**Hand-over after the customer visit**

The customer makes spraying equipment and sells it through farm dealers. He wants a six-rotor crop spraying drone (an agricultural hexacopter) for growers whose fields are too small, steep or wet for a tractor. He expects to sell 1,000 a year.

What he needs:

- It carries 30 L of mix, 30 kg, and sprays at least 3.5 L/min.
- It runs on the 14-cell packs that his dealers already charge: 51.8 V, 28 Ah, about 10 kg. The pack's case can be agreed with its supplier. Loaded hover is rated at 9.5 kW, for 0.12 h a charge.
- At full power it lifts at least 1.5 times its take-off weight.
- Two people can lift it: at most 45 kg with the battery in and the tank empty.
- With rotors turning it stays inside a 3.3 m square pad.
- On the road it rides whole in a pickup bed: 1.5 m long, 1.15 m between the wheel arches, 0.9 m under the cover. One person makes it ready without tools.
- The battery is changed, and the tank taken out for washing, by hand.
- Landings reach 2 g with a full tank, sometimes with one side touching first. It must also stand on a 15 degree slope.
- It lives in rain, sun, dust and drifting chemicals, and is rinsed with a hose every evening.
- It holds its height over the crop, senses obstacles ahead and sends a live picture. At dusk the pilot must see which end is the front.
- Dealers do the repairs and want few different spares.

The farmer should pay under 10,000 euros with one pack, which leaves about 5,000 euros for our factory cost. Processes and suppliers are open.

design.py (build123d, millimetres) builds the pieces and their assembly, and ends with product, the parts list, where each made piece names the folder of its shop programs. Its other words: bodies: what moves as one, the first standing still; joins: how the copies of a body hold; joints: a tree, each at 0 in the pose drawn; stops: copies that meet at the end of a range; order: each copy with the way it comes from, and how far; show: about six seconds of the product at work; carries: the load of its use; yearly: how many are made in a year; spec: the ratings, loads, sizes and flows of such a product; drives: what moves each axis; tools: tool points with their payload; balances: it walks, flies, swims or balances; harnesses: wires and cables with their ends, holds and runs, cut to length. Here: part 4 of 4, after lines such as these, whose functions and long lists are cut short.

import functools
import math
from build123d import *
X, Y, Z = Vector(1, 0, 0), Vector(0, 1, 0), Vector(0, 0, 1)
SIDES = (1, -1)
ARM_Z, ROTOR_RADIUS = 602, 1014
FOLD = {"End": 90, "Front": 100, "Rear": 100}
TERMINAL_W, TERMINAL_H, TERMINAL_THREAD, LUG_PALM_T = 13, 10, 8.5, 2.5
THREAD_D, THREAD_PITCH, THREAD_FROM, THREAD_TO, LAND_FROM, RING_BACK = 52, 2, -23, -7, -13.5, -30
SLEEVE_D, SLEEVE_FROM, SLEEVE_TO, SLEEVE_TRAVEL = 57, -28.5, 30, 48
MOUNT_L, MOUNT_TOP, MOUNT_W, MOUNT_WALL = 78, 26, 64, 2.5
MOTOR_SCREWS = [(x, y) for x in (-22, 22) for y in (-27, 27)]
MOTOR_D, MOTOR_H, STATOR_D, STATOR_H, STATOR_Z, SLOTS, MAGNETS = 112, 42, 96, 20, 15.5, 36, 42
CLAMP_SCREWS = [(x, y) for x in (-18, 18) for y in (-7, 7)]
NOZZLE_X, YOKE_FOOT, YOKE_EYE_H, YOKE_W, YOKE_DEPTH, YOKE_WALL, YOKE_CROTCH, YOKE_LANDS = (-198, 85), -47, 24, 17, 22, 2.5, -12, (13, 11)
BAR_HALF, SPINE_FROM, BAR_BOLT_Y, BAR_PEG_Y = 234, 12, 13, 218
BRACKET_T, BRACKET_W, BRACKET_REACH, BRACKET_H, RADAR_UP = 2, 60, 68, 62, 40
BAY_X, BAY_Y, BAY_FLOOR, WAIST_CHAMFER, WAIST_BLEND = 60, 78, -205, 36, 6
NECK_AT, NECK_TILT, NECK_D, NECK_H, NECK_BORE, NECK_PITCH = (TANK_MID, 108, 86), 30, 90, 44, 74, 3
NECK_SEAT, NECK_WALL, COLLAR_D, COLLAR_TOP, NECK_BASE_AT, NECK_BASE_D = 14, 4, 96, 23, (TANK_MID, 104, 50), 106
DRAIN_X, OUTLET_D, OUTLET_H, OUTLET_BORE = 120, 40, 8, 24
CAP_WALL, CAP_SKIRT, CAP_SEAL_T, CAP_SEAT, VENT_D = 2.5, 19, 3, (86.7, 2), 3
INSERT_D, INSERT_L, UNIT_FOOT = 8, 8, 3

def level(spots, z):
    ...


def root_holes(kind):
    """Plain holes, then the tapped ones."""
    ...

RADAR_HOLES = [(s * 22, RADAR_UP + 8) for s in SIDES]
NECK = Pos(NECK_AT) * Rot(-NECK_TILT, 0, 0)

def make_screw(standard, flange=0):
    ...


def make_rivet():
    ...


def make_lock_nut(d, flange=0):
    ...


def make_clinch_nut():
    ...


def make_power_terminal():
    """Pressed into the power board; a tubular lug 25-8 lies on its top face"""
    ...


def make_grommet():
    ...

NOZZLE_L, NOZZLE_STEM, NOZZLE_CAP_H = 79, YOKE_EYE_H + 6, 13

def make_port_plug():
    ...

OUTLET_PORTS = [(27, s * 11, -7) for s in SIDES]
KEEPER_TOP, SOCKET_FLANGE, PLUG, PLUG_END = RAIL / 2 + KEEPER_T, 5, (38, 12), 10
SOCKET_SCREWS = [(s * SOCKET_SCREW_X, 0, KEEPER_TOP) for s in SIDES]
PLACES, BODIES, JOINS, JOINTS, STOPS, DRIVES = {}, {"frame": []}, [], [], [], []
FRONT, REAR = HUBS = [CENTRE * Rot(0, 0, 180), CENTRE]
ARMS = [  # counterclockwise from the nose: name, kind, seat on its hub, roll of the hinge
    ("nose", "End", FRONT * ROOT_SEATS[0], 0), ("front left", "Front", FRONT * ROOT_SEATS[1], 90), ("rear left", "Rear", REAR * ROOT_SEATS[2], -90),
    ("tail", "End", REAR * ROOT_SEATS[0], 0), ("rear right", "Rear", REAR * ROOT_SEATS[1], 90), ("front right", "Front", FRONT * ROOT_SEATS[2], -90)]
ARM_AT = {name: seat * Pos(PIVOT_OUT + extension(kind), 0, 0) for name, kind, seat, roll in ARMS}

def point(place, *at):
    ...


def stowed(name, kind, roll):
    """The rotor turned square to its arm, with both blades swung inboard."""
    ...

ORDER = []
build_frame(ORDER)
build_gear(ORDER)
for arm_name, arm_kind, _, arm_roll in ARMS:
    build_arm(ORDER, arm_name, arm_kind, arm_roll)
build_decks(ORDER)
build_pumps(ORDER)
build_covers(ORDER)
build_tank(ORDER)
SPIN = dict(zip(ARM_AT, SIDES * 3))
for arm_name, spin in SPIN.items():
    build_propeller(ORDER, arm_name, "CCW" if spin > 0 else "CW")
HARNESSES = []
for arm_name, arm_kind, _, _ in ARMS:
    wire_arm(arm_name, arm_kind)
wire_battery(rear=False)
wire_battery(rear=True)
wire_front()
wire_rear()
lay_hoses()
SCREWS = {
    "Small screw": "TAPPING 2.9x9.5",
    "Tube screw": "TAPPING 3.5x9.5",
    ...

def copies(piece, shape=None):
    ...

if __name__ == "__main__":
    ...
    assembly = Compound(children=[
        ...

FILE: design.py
        *copies("Clinch nut", make_clinch_nut()),  # Clinch nut
        *copies("Grommet", make_grommet()),  # Grommet
        *copies("Power terminal", make_power_terminal()),  # Power terminal
        *copies("Lug screw", make_screw("ISO4762 M8x10", flange=16)),  # Lug screw
        *copies("Unit screw, thread lock", make_screw("ISO7380 M4x8", flange=9.4)),  # Unit screw, thread lock
        *copies("Flange nut M5", make_lock_nut(5, flange=11.8)),  # Flange nut M5
        *copies("Arm rivet", make_rivet()),  # Arm rivet
        *copies("Port plug", make_port_plug()),  # Port plug
        *copies("Lock nut M4", make_lock_nut(4)),  # Lock nut M4
        *copies("Lock nut M5", make_lock_nut(5)),  # Lock nut M5
        *copies("Small screw"),  # Small screw
        *copies("Tube screw"),  # Tube screw
        *copies("Pinch screw"),  # Pinch screw
        *copies("Frame screw"),  # Frame screw
        *copies("Clip screw"),  # Clip screw
        *copies("Rail screw"),  # Rail screw
        *copies("Antenna screw, thread lock"),  # Antenna screw, thread lock
        *copies("Root screw, thread lock"),  # Root screw, thread lock
        *copies("Blade bolt, thread lock"),  # Blade bolt, thread lock
        *copies("Rail bolt"),  # Rail bolt
        *copies("Deck bolt"),  # Deck bolt
        *copies("Keeper bolt"),  # Keeper bolt
        *copies("Motor screw, thread lock"),  # Motor screw, thread lock
        *copies("Clamp screw, thread lock"),  # Clamp screw, thread lock
        *copies("Cross bolt"),  # Cross bolt
        *copies("Propeller screw, thread lock"),  # Propeller screw, thread lock
        *copies("Holder bolt"),  # Holder bolt
        *copies("Radar bolt, thread lock"),  # Radar bolt, thread lock
    ])


def made(folder, material, finish, **more):
    return {"folder": folder, "material": material, "finish": finish, **more}


def unit(name, grams, finish, **more):
    return {"bought": name, "grams": grams, "finish": finish, **more}


def thread(male, d, pitch, start, end):
    return {"male": male, "d": d, "pitch": pitch, "from": list(start), "to": list(end)}


def tapped(mouths, depth):
    return [thread(False, 4, 0.7, at, Vector(at) + depth) for at in mouths]


def root_thread(kind):
    taps = [thread(False, d, {3: 0.5, 5: 0.8}[d], at, at + along * depth) for at, along, d, depth in root_holes(kind)[1]]
    return [thread(True, THREAD_D, THREAD_PITCH, (THREAD_FROM - 0.5, 0, 0), (LAND_FROM, 0, 0)), *taps]


BLACK, RED, WHITE, BLADE_GREY, ANODISED, CARBON = "#262626 plastic", "#e3141a plastic", "#ececec plastic", "#3a3a3a plastic", "#2a2a2a paint", "#161616 paint"
PAINTED = "#262626 paint"
STAINLESS = {"material": "stainless steel 304", "finish": "blackened steel"}
TUBE_GRADE = "aluminium 6061-T6"
MOTOR = "brushless outer-rotor motor 9620, 100 rpm/V, 51.8 V 3500 W, IPX6, on two 6901 bearings"
STOWED = {joint: value for name, kind, _, roll in ARMS for joint, value in stowed(name, kind, roll).items()}
SPUN = {name + " rotor": STOWED[name + " rotor"] + spin * 1080 for name, spin in SPIN.items()}

product = {
    "name": "Agricultural spraying hexacopter drone, 30 L",
    "yearly": 1000,
    "pieces": {
        "Hub": made("hub", "PA6-GF30", BLACK),
        "Deck": made("deck", "aluminium 6061-T6", ANODISED),
        "Left rail": made("left_rail", "aluminium 6061-T6", ANODISED),
        "Right rail": made("right_rail", "aluminium 6061-T6", ANODISED),
        "Lead gasket": made("lead_gasket", "foam", "black rubber"),
        "Lead bush": made("lead_bush", "rubber EPDM", "black rubber"),
        "Tank keeper": made("tank_keeper", "aluminium 6061-T6", ANODISED),
        "Arm clip": made("arm_clip", "TPE", BLACK),
        "Rear arm clip": made("rear_arm_clip", "TPE", BLACK),
        "Pump hanger": made("pump_hanger", "aluminium 5052-H32", ANODISED),
        "Canopy": made("canopy", "ASA", RED),
        "Lower shell": made("lower_shell", "ASA", RED),
        "Inner lid": made("lid", "PC-ABS", "dark grey plastic"),
        "Lid gasket": made("lid_gasket", "foam", "black rubber"),
        "End root": made("end_root", "aluminium A380", PAINTED, threads=root_thread("End")),
        "Front root": made("front_root", "aluminium A380", PAINTED, threads=root_thread("Front")),
        "Rear root": made("rear_root", "aluminium A380", PAINTED, threads=root_thread("Rear")),
        "Hinge end": made("hinge_end", "aluminium A380", PAINTED),
        "Locking sleeve": made("sleeve", "PA6-GF30", BLACK, threads=[thread(False, THREAD_D, THREAD_PITCH, (THREAD_FROM, 0, 0), (THREAD_TO, 0, 0))]),
        "Hinge pin": made("hinge_pin", "stainless steel 303", "stainless steel"),
        "End arm tube": made("end_arm_tube", TUBE_GRADE, CARBON),
        "Front arm tube": made("front_arm_tube", TUBE_GRADE, CARBON),
        "Rear arm tube": made("rear_arm_tube", TUBE_GRADE, CARBON),
        "Motor mount": made("motor_mount", "aluminium 6063-T6", ANODISED),
        "Green lamp cover": made("lamp_cover", "PC", "#14701e plastic"),
        "Red lamp cover": made("lamp_cover", "PC", "#7d1016 plastic"),
        "Lamp board": made("lamp_board", "FR4", "white plastic"),
        "Power board": made("power_board", "FR4", "green plastic"),
        "Blade clamp": made("blade_clamp", "aluminium 6061-T6", ANODISED),
        "Blade strap": made("blade_strap", "aluminium 6061-T6", ANODISED),
        "CCW propeller blade": made("ccw_blade", "PA6-GF30", BLADE_GREY),
        "CW propeller blade": made("cw_blade", "PA6-GF30", BLADE_GREY),
        "Spray holder": made("spray_holder", "PA6-GF30", BLACK),
        "Drop tube": made("drop_tube", TUBE_GRADE, ANODISED),
        "Spray yoke": made("spray_yoke", "PA6-GF30", BLACK),
        "Leg socket": made("leg_socket", "PA6-GF30", BLACK),
        "Skid tee": made("skid_tee", "PA6-GF30", BLACK),
        "Centre tee": made("centre_tee", "PA6-GF30", BLACK),
        "Slant tee body": made("slant_tee_body", "PA6-GF30", BLACK),
        "Slant tee cap": made("slant_tee_cap", "PA6-GF30", BLACK),
        "Leg": made("leg", TUBE_GRADE, CARBON),
        "Skid": made("skid", "aluminium 7075-T6", CARBON),
        "Crossbar": made("crossbar", TUBE_GRADE, CARBON),
        "Spine": made("spine", TUBE_GRADE, CARBON),
        "Foot": made("foot", "rubber EPDM", "black rubber"),
        "Radar bracket": made("radar_bracket", "aluminium 5052-H32", ANODISED),
        "Tank": made("tank", "HDPE", WHITE),
        "Tank handle": made("tank_handle", "HDPE", WHITE),
        "Filler neck": made("filler_neck", "HDPE", WHITE, threads=[thread(True, NECK_D, NECK_PITCH, (0, 0, COLLAR_TOP + 4.5), (0, 0, NECK_H - 1))]),
        "Filler cap": made("filler_cap", "PP", WHITE, threads=[thread(False, NECK_D, NECK_PITCH, (0, 0, 1 - CAP_SKIRT), (0, 0, -6.5))]),
        "Cap seal": made("cap_seal", "foam", "black rubber"),
        "Motor base": unit(MOTOR, 105, ANODISED, threads=tapped(level(MOTOR_SCREWS, 0), Z * 10)),
        "Motor stator": unit(MOTOR, 270, "steel"),
        "Motor winding": unit(MOTOR, 65, "copper"),
        "Motor bell": unit(MOTOR, 165, ANODISED, threads=tapped(level(CLAMP_SCREWS, MOTOR_H), Z * -8)),
        "Motor magnets": unit(MOTOR, 90, "steel"),
        "Motor bearing outer ring": unit(MOTOR, 8, "steel"),
        "Motor bearing inner ring": unit(MOTOR, 3, "steel"),
        "Motor snap ring": unit(MOTOR, 1, "steel"),
        "Speed controller": unit("field-oriented speed controller 14S 60.9 V, 90 A peak, IPX6, with leads and a 12 V lamp output", 190, ANODISED),
        "Controller saddle": unit("saddle clamp for a 40 mm tube, 12 wide", 3, BLACK, material="PA6-GF30"),
        "Nozzle": unit("flat fan nozzle 110-015 with drip-stop valve, 0.5 L/min at 2.1 bar, M12x1 stem", 34, RED, threads=[thread(True, 12, 1, (0, 0, YOKE_EYE_H - 3), (0, 0, NOZZLE_STEM))], material="acetal (POM)"),
        "Nozzle connector": unit("push-in connector 6 mm, M12x1 female", 5, BLACK, threads=[thread(False, 12, 1, (0, 0, 0), (0, 0, 7))]),
        "Hose splitter": unit("push-in Y 6 mm with mounting lug", 10, BLACK),
        "Hose tee": unit("push-in reducing tee 6-8-6 mm with hanger", 14, BLACK),
        "Hose clip": unit("nylon P-clip 6 mm", 1, BLACK),
        "Pump": unit("brushless diaphragm pump 5 L/min 3.5 bar, 51.8 V 60 W, IP67, with controller", 390, BLACK),
        "Flow meter": unit("two-channel flow meter 5 V, 8 mm push-in ports", 90, BLACK),
        "Level sensor": unit("capacitive level switch 5 V, IP67, with an M8 socket", 15, "grey plastic"),
        "Outlet fitting": unit("spin-weld tank fitting M40x2", 10, WHITE, threads=[thread(True, OUTLET_D, 2, (0, 0, -1.5), (0, 0, -OUTLET_H))], material="HDPE"),
        "Outlet cap": unit("tank outlet cap M40x2 with seal, 50 mesh strainer and two self-closing coupling nipples", 45, WHITE, threads=[thread(False, OUTLET_D, 2, (0, 0, 0), (0, 0, OUTLET_H - 2))], material="PP"),
        "Hose coupling": unit("self-closing quick coupling with thumb latch, for 12 mm hose", 10, WHITE, material="acetal (POM)"),
        "Drain cap": unit("tank cap M40x2 with seal", 14, WHITE, threads=[thread(False, OUTLET_D, 2, (0, 0, 0), (0, 0, OUTLET_H - 2))], material="PP"),
        "Cap vent": unit("two-way umbrella and duckbill vent valve 11 mm, stem 3 mm", 1, WHITE, material="silicone"),
        "Battery": unit("smart lithium-polymer battery 14S 51.8 V 28 Ah in a hard case, with management board on CAN, protection, thermistor, fuse and switch", 10000, "#b4b4b4 plastic"),
        "Battery socket": unit("anti-spark blade socket 60 V 300 A, 450 A for 30 s, with floating contacts, four solder cups and three data pins", 110, BLACK, threads=tapped(SOCKET_SCREWS, Z * SOCKET_FLANGE)),
        "Flight controller": unit("agricultural flight controller with inertial unit and barometer, 5 V 2 W", 90, ANODISED),
        "Power unit": unit("power management unit, 60 V to 5 V 3 A, fused, with a pack voltage output", 45, ANODISED),
        "Receiver": unit("2.4 GHz control and video receiver 5 V 2 W, with two SMA aerial sockets", 35, BLACK),
        "CAN hub": unit("CAN hub with its own converter, 60 V to 5 V 4 A, each port limited to 1 A", 45, BLACK),
        "Satellite module": unit("two-antenna RTK satellite receiver 5 V 2 W", 70, BLACK),
        "Camera": unit("FPV camera with two LED lamps 5 V 2.5 W", 85, BLACK),
        "Status lamp": unit("flight status LED lamp 5 V 1 W", 35, BLACK),
        "Obstacle radar": unit("obstacle radar 24 GHz, CAN, 5 V 2 W", 110, BLACK, threads=tapped([(0, y, z - RADAR_UP) for y, z in RADAR_HOLES], X * 10)),
        "Terrain radar": unit("terrain radar 24 GHz, CAN, 5 V 2 W", 100, BLACK, threads=tapped([(0, s * BAR_BOLT_Y, 0) for s in SIDES], Z * -12)),
        "Antenna": unit("helical satellite antenna on a flange, with coax lead", 30, BLACK),
        "Radio aerial": unit("snap-in 2.4 GHz stub aerial, with coax lead", 5, BLACK),
        "Blade washer": unit("steel-backed PTFE thrust washer 12.2 x 30 x 1", 4, "blackened steel"),
        "Sleeve O-ring": {"bought": "ORING 49x2"},
        "Rail spacer": unit("round spacer 8 x 5.3 x 37.5", 3, "aluminium", material="aluminium 6061-T6"),
        "Pin clip": {"bought": "DIN6799 4"},
        "Tank insert": unit("knurled blind tank insert M4, 8 x 8", 2.6, "brass", threads=tapped([(0, 0, 0)], Z * (1.5 - INSERT_L)), material="brass"),
        "Pivot sleeve": unit("ground spacer sleeve 12 x 6.2 x 15", 9.7, "stainless steel", material="stainless steel 303"),
        "Disc spring": unit("stainless disc spring DIN 2093 C 25 x 12.2 x 0.7, free height 1.6", 2.1, "blackened steel"),
        "Compression limiter": unit("flanged compression limiter for M5, 9 x 3, flange 15 x 1", 2.1, "stainless steel", material="stainless steel 303"),
        "Clinch nut": {"bought": "CLINCH M4", "material": "stainless steel 303", "finish": "stainless steel"},
        "Grommet": unit("grommet for a 22 mm hole, 2.3 mm wall", 1.2, "black rubber", material="rubber EPDM"),
        "Power terminal": unit("tinned M8 press-fit terminal 250 A, 25 pins", 12, "tin", threads=[thread(False, 8, 1.25, (0, 0, 0), (0, 0, -TERMINAL_THREAD))], material="brass"),
        "Lug screw": {"bought": "socket screw M8x10 with captive spring washer", "threads": [thread(True, 8, 1.25, (0, 0, 0), (0, 0, -10))], **STAINLESS},
        "Unit screw, thread lock": {"bought": "flanged button head screw M4x8", "threads": [thread(True, 4, 0.7, (0, 0, 0), (0, 0, -8))], **STAINLESS},
        "Flange nut M5": {"bought": "flanged nylon-insert lock nut M5", "threads": [thread(False, 5, 0.8, (0, 0, 0), (0, 0, 6.2))], **STAINLESS},
        "Arm rivet": {"bought": "RIVET 4x4.6", "material": "aluminium 5052-H32", "finish": ANODISED},
        "Port plug": unit("blanking plug for a push-in port", 1, BLACK),
        "Lock nut M4": {"bought": "ISO10511 M4", **STAINLESS},
        "Lock nut M5": {"bought": "ISO7040 M5", **STAINLESS},
        **{name: {"bought": standard, **STAINLESS} for name, standard in SCREWS.items()},
    },
    "bodies": BODIES,
    "joins": JOINS,
    "joints": JOINTS,
    "stops": STOPS,
    "drives": DRIVES,
    "tools": [{"on": "Tank-1", "at": [0, 0, ARM_Z + BAY_FLOOR], "payload_kg": 30}],
    "balances": True,
    "harnesses": HARNESSES,
    "order": ORDER,
    "carries": [{"on": ["Tank-1"], "newtons": 300}],
    "show": [
        {"light": True, "seconds": 0.3},
        {"move": SPUN, "seconds": 3, "steady": True},
        {"move": {**STOWED, **SPUN, **{f"{name} lock.{part}": value for name in ARM_AT for part, value in (("turn", 720), ("slide", SLEEVE_TRAVEL))}}, "seconds": 1},
        {"move": {name + " fold": FOLD[kind] for name, kind, _, _ in ARMS if kind != "Rear"}, "seconds": 1.3},
        {"move": {name + " fold": FOLD[kind] for name, kind, _, _ in ARMS if kind == "Rear"}, "seconds": 1.2},
    ],
    "spec": {
        "grams": 35300,  # dry, with its battery: an estimate from the masses of its units
        "volts": 51.8, "watts": 9500, "run_hours": 0.12, "use": "outdoor, wet",
        "loads": [{"on": f"Motor mount-{n}", "newtons": 190, "way": [0, 0, 1], "at": point(PLACES["Motor mount"][n - 1], 0, 0, MOUNT_TOP)} for n in (1, 2)],  # full thrust
        "flows": [
            {"of": "water", "bar": 0.05, "in": point(FRONT * NECK, 0, 0, NECK_SEAT), "out": point(PLACES["Outlet cap"][0], *OUTLET_PORTS[0]), "bore": 7},
            {"of": "water", "bar": 4, "in": point(PLACES["Nozzle connector"][0], 0, 0, NOZZLE_CAP_H - 1), "out": point(PLACES["Nozzle"][0], 0, 0, 1 - NOZZLE_L), "bore": 1},
        ],
    },
}
